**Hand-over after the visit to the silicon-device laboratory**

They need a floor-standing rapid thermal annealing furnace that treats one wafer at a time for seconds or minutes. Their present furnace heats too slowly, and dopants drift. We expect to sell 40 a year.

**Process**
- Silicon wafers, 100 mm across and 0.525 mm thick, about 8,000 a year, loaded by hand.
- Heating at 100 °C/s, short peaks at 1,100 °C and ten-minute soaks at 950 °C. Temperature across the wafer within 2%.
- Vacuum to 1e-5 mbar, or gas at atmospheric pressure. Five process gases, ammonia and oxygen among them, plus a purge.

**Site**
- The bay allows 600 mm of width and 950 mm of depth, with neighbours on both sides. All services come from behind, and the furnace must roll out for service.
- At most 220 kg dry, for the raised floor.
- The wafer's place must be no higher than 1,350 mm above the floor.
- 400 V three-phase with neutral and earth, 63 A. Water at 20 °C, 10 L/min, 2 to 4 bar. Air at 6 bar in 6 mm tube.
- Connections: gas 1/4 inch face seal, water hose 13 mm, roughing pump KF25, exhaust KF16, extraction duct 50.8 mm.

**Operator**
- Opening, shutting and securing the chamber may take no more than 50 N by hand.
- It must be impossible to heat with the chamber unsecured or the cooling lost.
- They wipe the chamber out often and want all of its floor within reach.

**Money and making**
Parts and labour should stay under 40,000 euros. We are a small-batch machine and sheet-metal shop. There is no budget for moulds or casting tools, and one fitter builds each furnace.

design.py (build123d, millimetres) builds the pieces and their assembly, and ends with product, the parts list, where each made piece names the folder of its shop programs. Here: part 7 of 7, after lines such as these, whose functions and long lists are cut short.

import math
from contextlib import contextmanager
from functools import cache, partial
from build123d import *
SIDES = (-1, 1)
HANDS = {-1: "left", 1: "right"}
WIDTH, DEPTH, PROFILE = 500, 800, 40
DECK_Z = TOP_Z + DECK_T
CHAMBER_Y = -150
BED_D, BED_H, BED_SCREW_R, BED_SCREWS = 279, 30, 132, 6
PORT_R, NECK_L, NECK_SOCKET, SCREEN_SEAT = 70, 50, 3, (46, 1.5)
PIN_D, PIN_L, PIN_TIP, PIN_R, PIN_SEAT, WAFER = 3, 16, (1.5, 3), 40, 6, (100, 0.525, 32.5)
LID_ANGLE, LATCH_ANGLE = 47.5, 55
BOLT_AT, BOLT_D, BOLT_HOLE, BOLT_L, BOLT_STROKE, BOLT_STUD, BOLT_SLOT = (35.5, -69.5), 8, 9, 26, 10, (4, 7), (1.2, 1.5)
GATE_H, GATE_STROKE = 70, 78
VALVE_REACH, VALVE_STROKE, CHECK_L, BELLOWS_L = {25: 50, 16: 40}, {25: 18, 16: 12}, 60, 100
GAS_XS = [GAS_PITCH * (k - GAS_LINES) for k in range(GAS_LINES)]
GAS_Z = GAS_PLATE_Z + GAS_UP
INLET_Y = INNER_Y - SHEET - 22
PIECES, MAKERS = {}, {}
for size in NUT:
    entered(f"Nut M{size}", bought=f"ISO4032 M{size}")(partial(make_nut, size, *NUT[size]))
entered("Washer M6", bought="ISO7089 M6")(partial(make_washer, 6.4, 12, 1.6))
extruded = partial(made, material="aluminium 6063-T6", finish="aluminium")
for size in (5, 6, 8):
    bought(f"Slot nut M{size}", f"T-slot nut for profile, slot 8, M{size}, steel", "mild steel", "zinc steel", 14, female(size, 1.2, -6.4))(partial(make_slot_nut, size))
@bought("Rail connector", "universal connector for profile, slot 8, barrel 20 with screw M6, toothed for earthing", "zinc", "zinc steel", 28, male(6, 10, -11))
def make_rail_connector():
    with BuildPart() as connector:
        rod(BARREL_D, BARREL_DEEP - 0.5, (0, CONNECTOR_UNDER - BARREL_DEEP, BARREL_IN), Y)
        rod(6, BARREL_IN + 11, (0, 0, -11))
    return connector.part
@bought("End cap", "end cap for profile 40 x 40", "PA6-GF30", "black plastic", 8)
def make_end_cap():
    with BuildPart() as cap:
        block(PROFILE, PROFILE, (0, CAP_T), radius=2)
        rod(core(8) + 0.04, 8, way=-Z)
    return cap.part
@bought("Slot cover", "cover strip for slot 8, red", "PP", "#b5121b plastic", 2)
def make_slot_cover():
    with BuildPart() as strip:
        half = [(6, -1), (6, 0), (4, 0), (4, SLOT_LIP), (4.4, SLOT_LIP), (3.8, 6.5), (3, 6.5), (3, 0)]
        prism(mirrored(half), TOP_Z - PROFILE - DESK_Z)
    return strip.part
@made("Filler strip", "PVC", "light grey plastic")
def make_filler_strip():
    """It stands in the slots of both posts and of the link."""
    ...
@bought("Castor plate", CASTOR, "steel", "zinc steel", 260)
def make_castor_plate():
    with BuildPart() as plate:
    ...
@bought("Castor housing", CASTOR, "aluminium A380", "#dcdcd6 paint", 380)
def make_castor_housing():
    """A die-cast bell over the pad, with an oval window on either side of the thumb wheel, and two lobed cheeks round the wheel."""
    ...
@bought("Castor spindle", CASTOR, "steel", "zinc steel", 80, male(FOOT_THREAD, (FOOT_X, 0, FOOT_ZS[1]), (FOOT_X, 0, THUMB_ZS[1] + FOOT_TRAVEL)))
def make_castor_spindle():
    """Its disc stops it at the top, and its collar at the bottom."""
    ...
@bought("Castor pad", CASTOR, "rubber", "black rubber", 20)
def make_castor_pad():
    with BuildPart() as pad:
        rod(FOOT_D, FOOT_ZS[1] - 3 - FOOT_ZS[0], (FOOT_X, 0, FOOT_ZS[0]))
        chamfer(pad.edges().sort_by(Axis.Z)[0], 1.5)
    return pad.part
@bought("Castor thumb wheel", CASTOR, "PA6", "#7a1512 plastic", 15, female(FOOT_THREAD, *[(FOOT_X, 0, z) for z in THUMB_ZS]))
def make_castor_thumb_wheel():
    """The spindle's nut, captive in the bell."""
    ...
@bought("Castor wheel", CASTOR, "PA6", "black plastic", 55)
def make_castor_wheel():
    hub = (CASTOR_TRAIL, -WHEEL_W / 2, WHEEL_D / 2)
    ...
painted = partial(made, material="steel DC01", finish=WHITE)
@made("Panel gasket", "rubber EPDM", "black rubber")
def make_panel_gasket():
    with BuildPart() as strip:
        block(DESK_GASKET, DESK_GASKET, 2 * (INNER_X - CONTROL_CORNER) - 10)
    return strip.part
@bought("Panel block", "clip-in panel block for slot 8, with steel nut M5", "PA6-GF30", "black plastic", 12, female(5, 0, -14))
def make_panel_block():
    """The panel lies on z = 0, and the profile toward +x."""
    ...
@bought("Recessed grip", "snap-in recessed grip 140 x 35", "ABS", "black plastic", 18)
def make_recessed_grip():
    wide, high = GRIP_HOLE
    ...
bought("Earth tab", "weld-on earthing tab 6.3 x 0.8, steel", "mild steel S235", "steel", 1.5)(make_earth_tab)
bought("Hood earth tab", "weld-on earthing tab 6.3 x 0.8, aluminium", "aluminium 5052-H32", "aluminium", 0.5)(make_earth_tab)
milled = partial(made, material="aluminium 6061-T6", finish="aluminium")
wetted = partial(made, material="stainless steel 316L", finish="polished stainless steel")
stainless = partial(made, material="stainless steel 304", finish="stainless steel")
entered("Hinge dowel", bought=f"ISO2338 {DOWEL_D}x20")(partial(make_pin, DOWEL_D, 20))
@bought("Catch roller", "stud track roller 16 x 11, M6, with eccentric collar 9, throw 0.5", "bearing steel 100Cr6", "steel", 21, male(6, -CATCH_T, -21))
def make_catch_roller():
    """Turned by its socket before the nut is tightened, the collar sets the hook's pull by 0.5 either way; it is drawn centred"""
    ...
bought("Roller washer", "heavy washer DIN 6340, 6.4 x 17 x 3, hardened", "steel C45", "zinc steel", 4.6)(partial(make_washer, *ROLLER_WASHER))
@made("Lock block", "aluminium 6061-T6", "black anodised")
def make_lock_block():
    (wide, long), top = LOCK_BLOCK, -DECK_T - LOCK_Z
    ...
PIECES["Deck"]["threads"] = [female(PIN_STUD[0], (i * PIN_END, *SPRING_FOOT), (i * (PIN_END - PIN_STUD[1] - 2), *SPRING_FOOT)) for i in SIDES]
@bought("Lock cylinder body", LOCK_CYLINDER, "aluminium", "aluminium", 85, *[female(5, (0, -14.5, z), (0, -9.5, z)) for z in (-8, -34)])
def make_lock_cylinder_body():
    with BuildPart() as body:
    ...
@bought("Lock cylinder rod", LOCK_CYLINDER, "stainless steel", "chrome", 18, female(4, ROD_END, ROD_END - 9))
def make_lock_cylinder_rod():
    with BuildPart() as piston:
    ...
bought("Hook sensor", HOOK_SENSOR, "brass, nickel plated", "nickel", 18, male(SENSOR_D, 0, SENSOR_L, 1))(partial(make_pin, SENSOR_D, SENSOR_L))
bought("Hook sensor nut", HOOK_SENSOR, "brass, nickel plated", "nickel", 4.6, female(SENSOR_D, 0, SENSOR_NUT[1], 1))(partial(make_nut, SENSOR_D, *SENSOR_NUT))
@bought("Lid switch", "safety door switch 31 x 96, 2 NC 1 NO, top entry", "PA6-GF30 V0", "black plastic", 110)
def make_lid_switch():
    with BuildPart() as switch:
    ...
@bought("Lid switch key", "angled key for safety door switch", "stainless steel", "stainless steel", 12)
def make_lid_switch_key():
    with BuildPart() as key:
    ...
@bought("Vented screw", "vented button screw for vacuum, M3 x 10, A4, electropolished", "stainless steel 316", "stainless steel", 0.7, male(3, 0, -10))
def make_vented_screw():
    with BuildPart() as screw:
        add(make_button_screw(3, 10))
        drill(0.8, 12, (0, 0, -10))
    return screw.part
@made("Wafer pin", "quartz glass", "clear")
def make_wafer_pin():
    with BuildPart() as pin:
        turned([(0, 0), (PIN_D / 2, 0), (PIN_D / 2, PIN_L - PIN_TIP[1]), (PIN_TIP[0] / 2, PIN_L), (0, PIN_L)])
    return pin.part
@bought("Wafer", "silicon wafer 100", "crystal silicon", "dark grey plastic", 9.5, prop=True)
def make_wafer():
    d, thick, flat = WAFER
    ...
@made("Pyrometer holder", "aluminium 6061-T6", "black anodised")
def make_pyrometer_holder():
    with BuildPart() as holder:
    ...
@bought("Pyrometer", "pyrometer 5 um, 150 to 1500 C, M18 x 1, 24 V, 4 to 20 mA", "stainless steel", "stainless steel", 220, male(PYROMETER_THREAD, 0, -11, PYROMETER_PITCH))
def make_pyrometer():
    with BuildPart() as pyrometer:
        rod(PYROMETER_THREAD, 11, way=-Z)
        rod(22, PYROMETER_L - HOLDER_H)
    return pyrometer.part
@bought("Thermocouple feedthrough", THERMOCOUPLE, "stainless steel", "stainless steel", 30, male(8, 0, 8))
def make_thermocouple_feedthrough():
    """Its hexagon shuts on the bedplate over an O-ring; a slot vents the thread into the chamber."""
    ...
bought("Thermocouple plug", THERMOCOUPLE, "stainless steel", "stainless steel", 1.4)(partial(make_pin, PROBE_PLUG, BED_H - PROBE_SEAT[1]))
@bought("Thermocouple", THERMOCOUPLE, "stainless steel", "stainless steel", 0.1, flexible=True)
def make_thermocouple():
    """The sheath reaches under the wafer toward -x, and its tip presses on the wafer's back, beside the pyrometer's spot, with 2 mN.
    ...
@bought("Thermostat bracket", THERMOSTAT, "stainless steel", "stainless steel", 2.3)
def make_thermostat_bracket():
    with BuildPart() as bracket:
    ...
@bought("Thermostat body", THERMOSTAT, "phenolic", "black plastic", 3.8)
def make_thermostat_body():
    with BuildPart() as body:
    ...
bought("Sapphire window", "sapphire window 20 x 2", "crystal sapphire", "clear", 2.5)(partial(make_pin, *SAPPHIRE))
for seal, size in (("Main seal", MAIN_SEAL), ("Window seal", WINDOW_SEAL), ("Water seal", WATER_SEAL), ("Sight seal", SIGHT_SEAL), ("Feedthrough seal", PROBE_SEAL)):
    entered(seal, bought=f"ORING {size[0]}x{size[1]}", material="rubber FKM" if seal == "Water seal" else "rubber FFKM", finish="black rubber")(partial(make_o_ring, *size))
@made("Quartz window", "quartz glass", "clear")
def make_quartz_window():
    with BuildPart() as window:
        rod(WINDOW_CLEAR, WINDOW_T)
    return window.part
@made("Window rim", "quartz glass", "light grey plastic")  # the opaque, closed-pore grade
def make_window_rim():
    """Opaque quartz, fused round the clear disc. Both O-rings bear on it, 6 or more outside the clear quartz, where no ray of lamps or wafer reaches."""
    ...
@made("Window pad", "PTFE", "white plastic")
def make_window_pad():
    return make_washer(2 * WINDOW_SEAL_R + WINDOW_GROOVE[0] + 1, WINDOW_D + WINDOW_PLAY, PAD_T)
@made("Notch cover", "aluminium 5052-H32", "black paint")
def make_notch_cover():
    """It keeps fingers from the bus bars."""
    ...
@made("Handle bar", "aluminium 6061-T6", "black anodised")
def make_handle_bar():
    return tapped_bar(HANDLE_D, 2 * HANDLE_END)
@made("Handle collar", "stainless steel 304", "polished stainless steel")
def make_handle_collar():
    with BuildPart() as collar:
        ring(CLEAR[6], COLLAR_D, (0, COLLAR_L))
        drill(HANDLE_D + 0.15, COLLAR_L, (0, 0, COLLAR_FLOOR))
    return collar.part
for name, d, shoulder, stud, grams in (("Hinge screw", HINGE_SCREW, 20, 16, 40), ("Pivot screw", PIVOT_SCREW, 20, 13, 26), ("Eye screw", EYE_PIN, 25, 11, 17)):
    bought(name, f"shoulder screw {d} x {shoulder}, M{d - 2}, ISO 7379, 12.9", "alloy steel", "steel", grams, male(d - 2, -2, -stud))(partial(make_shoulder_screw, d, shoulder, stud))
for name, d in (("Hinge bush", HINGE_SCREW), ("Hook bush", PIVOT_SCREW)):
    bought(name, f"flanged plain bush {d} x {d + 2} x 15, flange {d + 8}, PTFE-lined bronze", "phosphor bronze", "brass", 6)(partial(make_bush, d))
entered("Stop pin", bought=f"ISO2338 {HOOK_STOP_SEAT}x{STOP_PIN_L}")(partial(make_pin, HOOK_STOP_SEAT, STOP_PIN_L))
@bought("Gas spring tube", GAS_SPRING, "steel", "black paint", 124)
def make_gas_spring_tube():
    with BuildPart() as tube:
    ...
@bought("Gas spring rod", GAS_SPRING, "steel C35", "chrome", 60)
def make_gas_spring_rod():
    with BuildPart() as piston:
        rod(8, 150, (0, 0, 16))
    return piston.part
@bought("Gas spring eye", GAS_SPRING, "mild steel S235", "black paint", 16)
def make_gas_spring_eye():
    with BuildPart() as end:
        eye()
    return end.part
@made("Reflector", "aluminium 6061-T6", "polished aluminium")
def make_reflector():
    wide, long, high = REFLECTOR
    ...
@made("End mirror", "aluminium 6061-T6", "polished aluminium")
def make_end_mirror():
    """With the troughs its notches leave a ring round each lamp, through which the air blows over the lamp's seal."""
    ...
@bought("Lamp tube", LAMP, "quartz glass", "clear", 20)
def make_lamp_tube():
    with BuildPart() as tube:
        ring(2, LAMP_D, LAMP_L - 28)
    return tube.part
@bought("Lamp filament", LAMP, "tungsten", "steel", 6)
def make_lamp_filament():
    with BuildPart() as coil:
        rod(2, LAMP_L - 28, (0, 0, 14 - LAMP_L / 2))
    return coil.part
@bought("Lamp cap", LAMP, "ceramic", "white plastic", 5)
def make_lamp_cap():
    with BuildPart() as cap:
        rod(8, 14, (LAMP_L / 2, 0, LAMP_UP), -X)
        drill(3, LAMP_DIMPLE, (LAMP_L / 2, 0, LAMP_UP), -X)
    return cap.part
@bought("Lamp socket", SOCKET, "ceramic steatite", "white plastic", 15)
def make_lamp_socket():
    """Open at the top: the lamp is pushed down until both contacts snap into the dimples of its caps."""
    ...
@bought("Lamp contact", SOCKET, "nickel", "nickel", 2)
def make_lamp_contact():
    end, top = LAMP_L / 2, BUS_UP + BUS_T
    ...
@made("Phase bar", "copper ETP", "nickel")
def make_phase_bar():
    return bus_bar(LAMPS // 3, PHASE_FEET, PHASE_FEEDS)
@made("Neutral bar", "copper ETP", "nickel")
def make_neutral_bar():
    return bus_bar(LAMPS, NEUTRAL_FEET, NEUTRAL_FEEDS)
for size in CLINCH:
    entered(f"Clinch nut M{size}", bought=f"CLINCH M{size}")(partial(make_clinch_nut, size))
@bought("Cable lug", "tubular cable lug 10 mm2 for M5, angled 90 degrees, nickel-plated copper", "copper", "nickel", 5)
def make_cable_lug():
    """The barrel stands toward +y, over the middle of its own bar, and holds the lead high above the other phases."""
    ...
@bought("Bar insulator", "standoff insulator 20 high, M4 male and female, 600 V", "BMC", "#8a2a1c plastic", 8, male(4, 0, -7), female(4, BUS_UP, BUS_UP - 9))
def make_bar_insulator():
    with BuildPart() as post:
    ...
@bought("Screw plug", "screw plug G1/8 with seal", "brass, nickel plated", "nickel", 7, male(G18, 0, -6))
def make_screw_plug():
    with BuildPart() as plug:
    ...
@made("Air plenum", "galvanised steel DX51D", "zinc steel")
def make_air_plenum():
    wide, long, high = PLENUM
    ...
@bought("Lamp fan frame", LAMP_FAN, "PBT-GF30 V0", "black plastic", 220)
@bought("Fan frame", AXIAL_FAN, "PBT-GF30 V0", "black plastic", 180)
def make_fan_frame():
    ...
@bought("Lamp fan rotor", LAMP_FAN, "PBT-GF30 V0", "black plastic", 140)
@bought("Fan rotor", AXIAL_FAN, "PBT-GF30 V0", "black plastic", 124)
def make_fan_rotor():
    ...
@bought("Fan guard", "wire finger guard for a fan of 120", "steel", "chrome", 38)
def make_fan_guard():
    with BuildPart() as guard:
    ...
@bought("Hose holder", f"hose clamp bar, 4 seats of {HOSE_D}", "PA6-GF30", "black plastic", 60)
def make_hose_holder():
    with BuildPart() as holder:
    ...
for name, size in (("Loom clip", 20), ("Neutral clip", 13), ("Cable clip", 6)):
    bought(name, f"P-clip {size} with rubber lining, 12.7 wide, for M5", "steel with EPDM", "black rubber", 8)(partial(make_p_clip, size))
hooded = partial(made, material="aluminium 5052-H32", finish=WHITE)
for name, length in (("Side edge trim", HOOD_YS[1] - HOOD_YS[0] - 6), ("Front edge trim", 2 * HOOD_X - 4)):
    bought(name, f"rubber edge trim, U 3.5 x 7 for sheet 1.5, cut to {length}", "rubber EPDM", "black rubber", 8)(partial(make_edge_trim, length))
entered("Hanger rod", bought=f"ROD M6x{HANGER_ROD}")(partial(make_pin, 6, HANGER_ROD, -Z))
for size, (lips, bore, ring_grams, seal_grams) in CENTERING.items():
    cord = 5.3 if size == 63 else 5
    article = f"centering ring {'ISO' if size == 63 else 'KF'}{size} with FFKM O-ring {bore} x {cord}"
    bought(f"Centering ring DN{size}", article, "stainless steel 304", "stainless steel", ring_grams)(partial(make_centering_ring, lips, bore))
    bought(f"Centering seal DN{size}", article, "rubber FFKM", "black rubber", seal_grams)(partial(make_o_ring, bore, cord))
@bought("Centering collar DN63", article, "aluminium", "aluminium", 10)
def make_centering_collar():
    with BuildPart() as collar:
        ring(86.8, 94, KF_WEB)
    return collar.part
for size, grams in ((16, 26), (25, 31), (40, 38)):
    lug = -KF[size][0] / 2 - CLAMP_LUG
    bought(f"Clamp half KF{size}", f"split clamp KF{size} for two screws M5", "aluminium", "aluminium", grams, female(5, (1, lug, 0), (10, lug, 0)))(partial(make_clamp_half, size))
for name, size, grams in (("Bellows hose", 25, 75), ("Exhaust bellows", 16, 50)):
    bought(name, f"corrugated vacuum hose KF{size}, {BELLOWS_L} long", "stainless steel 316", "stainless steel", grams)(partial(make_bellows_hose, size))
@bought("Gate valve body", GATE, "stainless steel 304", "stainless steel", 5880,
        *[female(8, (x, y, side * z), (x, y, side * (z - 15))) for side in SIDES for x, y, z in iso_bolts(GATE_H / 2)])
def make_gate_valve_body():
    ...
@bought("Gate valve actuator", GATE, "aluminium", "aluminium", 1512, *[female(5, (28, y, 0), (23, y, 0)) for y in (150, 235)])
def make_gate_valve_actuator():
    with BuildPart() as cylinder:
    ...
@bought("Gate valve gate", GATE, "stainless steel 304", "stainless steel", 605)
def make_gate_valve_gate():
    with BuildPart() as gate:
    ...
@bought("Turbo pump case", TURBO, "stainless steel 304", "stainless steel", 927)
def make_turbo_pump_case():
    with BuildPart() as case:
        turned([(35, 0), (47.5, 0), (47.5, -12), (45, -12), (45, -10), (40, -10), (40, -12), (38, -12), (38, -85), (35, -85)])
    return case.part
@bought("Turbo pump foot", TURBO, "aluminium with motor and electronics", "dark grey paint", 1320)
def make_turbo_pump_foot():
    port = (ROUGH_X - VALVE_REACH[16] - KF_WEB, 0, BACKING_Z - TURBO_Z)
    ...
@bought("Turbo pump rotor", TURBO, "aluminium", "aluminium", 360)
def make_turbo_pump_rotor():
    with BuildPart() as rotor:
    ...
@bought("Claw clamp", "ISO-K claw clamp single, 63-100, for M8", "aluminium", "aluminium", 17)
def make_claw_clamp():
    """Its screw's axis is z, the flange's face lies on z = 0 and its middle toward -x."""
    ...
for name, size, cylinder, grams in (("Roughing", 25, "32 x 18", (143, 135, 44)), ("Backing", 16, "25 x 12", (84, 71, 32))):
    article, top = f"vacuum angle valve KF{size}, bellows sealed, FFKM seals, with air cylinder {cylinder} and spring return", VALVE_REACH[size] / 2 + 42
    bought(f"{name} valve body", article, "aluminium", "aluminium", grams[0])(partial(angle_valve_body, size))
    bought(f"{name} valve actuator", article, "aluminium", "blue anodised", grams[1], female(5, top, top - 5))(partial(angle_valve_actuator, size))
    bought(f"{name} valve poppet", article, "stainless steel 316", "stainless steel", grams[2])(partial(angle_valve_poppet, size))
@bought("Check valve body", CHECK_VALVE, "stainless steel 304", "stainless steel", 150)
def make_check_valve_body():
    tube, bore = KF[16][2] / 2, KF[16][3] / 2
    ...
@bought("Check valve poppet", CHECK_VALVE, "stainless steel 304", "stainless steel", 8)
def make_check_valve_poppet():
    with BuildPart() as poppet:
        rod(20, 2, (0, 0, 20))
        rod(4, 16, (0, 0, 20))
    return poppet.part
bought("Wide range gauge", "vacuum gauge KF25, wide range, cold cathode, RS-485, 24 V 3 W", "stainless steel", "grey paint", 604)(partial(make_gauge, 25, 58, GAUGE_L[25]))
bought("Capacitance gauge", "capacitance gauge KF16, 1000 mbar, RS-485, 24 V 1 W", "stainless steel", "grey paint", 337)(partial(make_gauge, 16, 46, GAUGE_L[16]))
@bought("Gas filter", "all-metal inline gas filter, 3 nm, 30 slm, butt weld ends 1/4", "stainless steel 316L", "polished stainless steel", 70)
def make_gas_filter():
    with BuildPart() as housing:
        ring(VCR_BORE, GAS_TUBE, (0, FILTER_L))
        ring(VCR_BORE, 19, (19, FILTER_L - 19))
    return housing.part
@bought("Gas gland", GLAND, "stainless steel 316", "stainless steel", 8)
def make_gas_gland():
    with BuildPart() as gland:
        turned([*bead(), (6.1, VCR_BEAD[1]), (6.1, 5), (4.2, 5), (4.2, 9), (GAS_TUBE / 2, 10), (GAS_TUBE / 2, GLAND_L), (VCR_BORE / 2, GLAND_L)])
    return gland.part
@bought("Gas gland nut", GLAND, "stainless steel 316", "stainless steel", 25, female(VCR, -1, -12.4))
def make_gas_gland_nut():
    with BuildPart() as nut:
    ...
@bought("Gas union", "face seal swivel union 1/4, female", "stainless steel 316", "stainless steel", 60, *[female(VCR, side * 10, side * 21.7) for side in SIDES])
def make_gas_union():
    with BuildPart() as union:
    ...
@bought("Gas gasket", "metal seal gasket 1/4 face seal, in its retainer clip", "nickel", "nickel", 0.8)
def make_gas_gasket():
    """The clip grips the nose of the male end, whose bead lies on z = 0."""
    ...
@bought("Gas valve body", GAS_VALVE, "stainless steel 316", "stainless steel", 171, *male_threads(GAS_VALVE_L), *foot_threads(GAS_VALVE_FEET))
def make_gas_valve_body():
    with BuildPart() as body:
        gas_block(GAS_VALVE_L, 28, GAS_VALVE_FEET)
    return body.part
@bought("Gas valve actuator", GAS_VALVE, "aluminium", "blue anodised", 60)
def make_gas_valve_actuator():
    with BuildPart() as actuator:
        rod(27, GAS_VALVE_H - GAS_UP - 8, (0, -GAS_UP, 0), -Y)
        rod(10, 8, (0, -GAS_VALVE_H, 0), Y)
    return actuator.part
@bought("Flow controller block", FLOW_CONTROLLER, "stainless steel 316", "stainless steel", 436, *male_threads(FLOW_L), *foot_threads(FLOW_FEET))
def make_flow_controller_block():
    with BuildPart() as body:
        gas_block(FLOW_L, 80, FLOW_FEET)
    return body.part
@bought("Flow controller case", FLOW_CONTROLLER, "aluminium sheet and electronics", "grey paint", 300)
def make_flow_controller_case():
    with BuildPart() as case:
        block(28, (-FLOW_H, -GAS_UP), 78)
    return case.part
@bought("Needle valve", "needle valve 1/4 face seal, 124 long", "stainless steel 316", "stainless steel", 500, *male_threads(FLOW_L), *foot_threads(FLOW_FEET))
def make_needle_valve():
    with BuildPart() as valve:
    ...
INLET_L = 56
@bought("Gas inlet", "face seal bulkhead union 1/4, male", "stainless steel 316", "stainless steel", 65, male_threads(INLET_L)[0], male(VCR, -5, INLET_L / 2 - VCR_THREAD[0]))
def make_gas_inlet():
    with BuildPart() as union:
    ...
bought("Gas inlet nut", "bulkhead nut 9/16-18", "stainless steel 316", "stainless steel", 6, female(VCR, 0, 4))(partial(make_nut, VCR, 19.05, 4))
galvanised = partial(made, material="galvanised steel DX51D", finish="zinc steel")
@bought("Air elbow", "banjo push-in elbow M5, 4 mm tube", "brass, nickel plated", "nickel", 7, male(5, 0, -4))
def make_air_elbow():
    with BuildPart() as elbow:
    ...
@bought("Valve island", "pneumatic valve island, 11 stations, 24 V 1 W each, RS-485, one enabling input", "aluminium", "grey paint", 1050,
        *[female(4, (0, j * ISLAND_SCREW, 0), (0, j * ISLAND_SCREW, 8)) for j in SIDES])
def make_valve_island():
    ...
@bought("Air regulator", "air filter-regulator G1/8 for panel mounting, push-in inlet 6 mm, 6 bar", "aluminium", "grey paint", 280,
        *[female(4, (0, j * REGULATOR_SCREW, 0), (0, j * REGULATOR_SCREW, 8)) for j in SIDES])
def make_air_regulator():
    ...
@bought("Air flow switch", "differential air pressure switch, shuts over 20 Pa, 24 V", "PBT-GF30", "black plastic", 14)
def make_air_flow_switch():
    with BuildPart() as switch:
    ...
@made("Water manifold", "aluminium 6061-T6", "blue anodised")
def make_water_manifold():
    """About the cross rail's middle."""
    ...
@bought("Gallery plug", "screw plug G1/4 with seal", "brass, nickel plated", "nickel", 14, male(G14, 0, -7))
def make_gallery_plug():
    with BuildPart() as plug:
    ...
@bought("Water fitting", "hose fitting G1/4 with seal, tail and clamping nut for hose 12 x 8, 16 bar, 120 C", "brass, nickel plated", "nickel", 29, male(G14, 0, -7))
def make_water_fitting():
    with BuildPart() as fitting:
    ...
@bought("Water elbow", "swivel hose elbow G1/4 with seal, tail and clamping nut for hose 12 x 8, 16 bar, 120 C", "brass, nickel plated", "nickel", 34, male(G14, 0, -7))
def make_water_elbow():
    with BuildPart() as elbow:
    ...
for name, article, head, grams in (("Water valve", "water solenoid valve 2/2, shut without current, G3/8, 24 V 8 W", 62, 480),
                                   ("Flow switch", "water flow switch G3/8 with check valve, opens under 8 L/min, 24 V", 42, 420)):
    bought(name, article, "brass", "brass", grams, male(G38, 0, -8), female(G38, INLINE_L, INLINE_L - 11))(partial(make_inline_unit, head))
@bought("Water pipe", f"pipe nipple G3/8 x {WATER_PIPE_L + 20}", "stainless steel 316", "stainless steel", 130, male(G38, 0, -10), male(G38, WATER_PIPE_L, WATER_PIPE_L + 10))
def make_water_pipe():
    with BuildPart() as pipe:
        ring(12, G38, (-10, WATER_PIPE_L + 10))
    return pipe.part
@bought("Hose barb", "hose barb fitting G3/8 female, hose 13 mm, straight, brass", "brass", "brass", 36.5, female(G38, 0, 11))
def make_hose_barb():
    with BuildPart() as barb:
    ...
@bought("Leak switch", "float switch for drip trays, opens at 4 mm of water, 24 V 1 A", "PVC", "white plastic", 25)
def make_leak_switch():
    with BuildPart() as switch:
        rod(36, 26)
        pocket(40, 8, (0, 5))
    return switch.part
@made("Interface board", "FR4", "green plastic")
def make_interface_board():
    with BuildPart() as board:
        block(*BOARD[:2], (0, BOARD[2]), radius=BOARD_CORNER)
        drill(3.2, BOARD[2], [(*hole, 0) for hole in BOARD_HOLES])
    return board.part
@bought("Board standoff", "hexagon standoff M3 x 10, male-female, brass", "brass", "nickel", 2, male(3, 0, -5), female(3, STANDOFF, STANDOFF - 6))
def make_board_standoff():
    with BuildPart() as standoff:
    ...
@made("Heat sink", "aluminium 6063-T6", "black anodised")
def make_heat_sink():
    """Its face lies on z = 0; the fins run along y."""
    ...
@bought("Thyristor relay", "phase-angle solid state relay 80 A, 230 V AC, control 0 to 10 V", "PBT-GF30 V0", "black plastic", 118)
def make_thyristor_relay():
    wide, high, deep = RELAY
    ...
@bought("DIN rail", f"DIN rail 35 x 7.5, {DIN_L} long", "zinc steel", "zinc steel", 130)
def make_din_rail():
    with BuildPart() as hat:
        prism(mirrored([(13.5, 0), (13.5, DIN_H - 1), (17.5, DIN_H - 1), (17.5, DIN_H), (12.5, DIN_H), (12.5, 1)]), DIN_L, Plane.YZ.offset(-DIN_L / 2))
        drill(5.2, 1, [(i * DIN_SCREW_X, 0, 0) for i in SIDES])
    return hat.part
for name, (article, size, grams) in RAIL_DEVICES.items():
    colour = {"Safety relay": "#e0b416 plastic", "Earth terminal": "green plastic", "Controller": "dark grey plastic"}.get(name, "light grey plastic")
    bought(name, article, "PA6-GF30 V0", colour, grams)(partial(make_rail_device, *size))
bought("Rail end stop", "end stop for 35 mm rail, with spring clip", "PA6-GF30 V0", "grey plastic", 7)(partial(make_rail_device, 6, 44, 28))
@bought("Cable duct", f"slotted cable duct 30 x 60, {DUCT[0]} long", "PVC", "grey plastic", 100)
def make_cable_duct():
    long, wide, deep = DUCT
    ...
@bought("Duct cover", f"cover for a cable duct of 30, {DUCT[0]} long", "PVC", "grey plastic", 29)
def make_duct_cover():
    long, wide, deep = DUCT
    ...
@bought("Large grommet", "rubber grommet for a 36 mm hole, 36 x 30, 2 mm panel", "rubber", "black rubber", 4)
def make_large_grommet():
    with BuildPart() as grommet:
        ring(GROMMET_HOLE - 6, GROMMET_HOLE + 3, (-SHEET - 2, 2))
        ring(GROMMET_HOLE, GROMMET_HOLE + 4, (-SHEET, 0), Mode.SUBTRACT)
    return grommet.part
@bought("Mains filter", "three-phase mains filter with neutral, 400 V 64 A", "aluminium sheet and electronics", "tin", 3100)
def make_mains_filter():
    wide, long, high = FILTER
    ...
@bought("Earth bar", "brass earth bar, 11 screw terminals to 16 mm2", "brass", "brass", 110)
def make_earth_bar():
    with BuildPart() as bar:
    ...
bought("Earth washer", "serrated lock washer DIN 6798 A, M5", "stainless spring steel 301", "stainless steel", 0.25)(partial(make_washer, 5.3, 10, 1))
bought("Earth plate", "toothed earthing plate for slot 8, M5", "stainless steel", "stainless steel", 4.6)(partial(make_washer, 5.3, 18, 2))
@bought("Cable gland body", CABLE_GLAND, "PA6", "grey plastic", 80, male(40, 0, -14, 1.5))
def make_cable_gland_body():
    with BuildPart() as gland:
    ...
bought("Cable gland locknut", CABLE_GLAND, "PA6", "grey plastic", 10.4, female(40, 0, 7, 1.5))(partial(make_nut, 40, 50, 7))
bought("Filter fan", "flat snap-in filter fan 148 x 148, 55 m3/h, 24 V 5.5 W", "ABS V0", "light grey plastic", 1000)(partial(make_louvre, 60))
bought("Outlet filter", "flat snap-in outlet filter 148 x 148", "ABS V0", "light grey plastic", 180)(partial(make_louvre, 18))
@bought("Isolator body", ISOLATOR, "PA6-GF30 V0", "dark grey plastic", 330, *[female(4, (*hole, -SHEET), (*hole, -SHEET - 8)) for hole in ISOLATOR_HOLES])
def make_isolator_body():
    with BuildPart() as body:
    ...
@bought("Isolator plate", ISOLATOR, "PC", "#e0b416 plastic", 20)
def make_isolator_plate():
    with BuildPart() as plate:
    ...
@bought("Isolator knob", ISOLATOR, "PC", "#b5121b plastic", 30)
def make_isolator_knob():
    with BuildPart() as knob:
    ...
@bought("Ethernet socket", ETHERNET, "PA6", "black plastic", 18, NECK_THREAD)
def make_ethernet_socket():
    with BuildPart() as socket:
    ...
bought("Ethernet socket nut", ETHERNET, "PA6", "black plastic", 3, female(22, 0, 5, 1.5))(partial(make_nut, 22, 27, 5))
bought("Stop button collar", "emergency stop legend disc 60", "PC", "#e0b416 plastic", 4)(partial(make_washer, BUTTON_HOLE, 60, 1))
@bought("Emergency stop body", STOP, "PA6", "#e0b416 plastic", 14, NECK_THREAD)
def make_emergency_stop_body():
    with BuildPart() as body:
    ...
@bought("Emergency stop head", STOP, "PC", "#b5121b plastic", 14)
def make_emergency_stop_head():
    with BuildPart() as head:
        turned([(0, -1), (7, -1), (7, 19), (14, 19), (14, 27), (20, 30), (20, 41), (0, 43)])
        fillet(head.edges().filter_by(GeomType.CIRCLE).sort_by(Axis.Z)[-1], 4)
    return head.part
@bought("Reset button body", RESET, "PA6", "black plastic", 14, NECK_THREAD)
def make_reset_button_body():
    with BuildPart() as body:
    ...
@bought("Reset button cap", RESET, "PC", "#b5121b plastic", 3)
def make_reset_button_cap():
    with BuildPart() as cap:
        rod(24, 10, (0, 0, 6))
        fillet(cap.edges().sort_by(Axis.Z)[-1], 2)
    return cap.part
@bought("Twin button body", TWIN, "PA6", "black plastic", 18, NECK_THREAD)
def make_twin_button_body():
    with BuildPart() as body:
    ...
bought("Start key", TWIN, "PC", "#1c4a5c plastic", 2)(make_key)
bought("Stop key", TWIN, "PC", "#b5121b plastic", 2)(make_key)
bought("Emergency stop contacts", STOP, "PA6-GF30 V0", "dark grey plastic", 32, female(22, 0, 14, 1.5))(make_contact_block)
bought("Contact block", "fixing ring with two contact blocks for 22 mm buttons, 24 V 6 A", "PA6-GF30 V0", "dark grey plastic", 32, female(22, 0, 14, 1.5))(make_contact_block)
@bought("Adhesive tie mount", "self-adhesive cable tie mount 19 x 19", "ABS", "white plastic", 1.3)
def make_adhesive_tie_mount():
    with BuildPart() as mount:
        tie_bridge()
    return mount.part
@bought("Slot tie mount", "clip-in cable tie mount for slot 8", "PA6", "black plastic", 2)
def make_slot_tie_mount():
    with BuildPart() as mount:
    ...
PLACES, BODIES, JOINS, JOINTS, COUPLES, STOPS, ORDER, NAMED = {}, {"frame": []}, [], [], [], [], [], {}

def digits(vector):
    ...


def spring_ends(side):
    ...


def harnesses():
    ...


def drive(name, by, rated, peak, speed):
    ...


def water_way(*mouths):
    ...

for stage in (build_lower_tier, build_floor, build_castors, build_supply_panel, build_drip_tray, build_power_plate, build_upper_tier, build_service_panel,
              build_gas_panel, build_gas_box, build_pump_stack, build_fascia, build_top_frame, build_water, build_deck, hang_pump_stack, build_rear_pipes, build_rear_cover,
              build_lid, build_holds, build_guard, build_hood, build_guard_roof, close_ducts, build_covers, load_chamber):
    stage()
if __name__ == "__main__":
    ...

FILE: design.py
    product = {
        "name": "Rapid thermal annealing furnace", "yearly": 40, "pieces": PIECES, "bodies": BODIES, "joins": JOINS, "joints": JOINTS, "order": ORDER,
        "loops": [{"between": [f"{HANDS[side]} spring tube", "lid"], "at": digits(spring_ends(side)[1]), "axis": [1, 0, 0]} for side in SIDES],
        "stops": [{"joint": "lid", "at": 0, "between": ["Right arm-1", "Deck-1"]}, {"joint": "lid", "at": LID_ANGLE, "between": ["Chamber flange-1", "Bedplate-1"]},
                  *[{"joint": "latch", "at": angle, "between": ["Right hook-1", "Stop pin-2"]} for angle in (0, LATCH_ANGLE)], *STOPS],
        "couples": COUPLES,
        "drives": [*[drive(f"{HANDS[side]} lock", [f"Lock cylinder body-{k}", f"Lock cylinder rod-{k}"], 90, 120, 50) for k, side in enumerate(SIDES, 1)],
                   drive("gate valve", ["Gate valve actuator-1", "Gate valve gate-1"], 500, 750, 50),
                   drive("roughing valve", ["Roughing valve actuator-1", "Roughing valve poppet-1"], 240, 480, 50),
                   drive("backing valve", ["Backing valve actuator-1", "Backing valve poppet-1"], 145, 290, 50),
                   drive("turbo pump", ["Turbo pump foot-1", "Turbo pump rotor-1"], 0.008, 0.011, 540000),
                   drive("lamp fan", ["Lamp fan frame-1", "Lamp fan rotor-1"], 0.022, 0.035, 31200),
                   *[drive(f"{HANDS[side]} exhaust fan", [f"Fan frame-{k}", f"Fan rotor-{k}"], 0.012, 0.02, 16800) for k, side in enumerate(SIDES, 1)]],
        "show": [{"move": {"latch": LATCH_ANGLE}, "seconds": 0.5}, {"move": {"lid": LID_ANGLE}, "seconds": 1.2}, {"move": {"latch": 0}, "seconds": 0.5},
                 {"move": {"left lock": BOLT_STROKE, "right lock": BOLT_STROKE, "start button": 4, "roughing valve": VALVE_STROKE[25]}, "seconds": 0.3},
                 {"move": {"start button": 0, "roughing valve": 0, "backing valve": VALVE_STROKE[16], "gate valve": GATE_STROKE}, "seconds": 0.4},
                 {"light": True, "move": {"turbo pump": 1440, "lamp fan": 720, "left exhaust fan": 720, "right exhaust fan": 720}, "seconds": 1, "steady": True},
                 {"light": False, "move": {"left lock": 0, "right lock": 0, "backing valve": 0, "gate valve": 0}, "seconds": 0.3},
                 {"move": {"latch": LATCH_ANGLE}, "seconds": 0.5}, {"move": {"lid": 0}, "seconds": 1.2}, {"move": {"latch": 0}, "seconds": 0.4}],
        "harnesses": harnesses(),
        "spec": {"size": [WIDTH, DEPTH, None], "grams": 194000, "volts": 400, "watts": 30000, "wafer": WAFER[0], "mbar": 1e-6, "range_c": [20, 1250], "bar": 4,
                 "flows": [water_way("reflector in", "reflector out"),
                           {"of": "nitrogen", "bar": 2, "in": [GAS_XS[0], INLET_Y + INLET_L - 3, GAS_Z], "out": [0, CHAMBER_Y - PORT_R, DECK_Z + BED_H / 2], "bore": 4}],
                 "vacuum": ["Bedplate-1", "Chamber flange-1", "Quartz window-1", "Window rim-1", "Manifold body-1"],
                 "mates": [["Wafer-1", "wafer 100"], ["Pump neck-1", "KF40 flange"], ["Manifold body-1", "KF40 flange"], ["Manifold flange-1", "ISO-F63 flange"],
                           [NAMED["foreline port"], "KF25 flange"], [NAMED["exhaust port"], "KF16 flange"], [NAMED["bed nipple"], "face seal 1/4 male"],
                           ["Gas inlet-1", "face seal 1/4 male", [GAS_XS[0], INLET_Y + INLET_L, GAS_Z], [0, 1, 0]]]},
    }
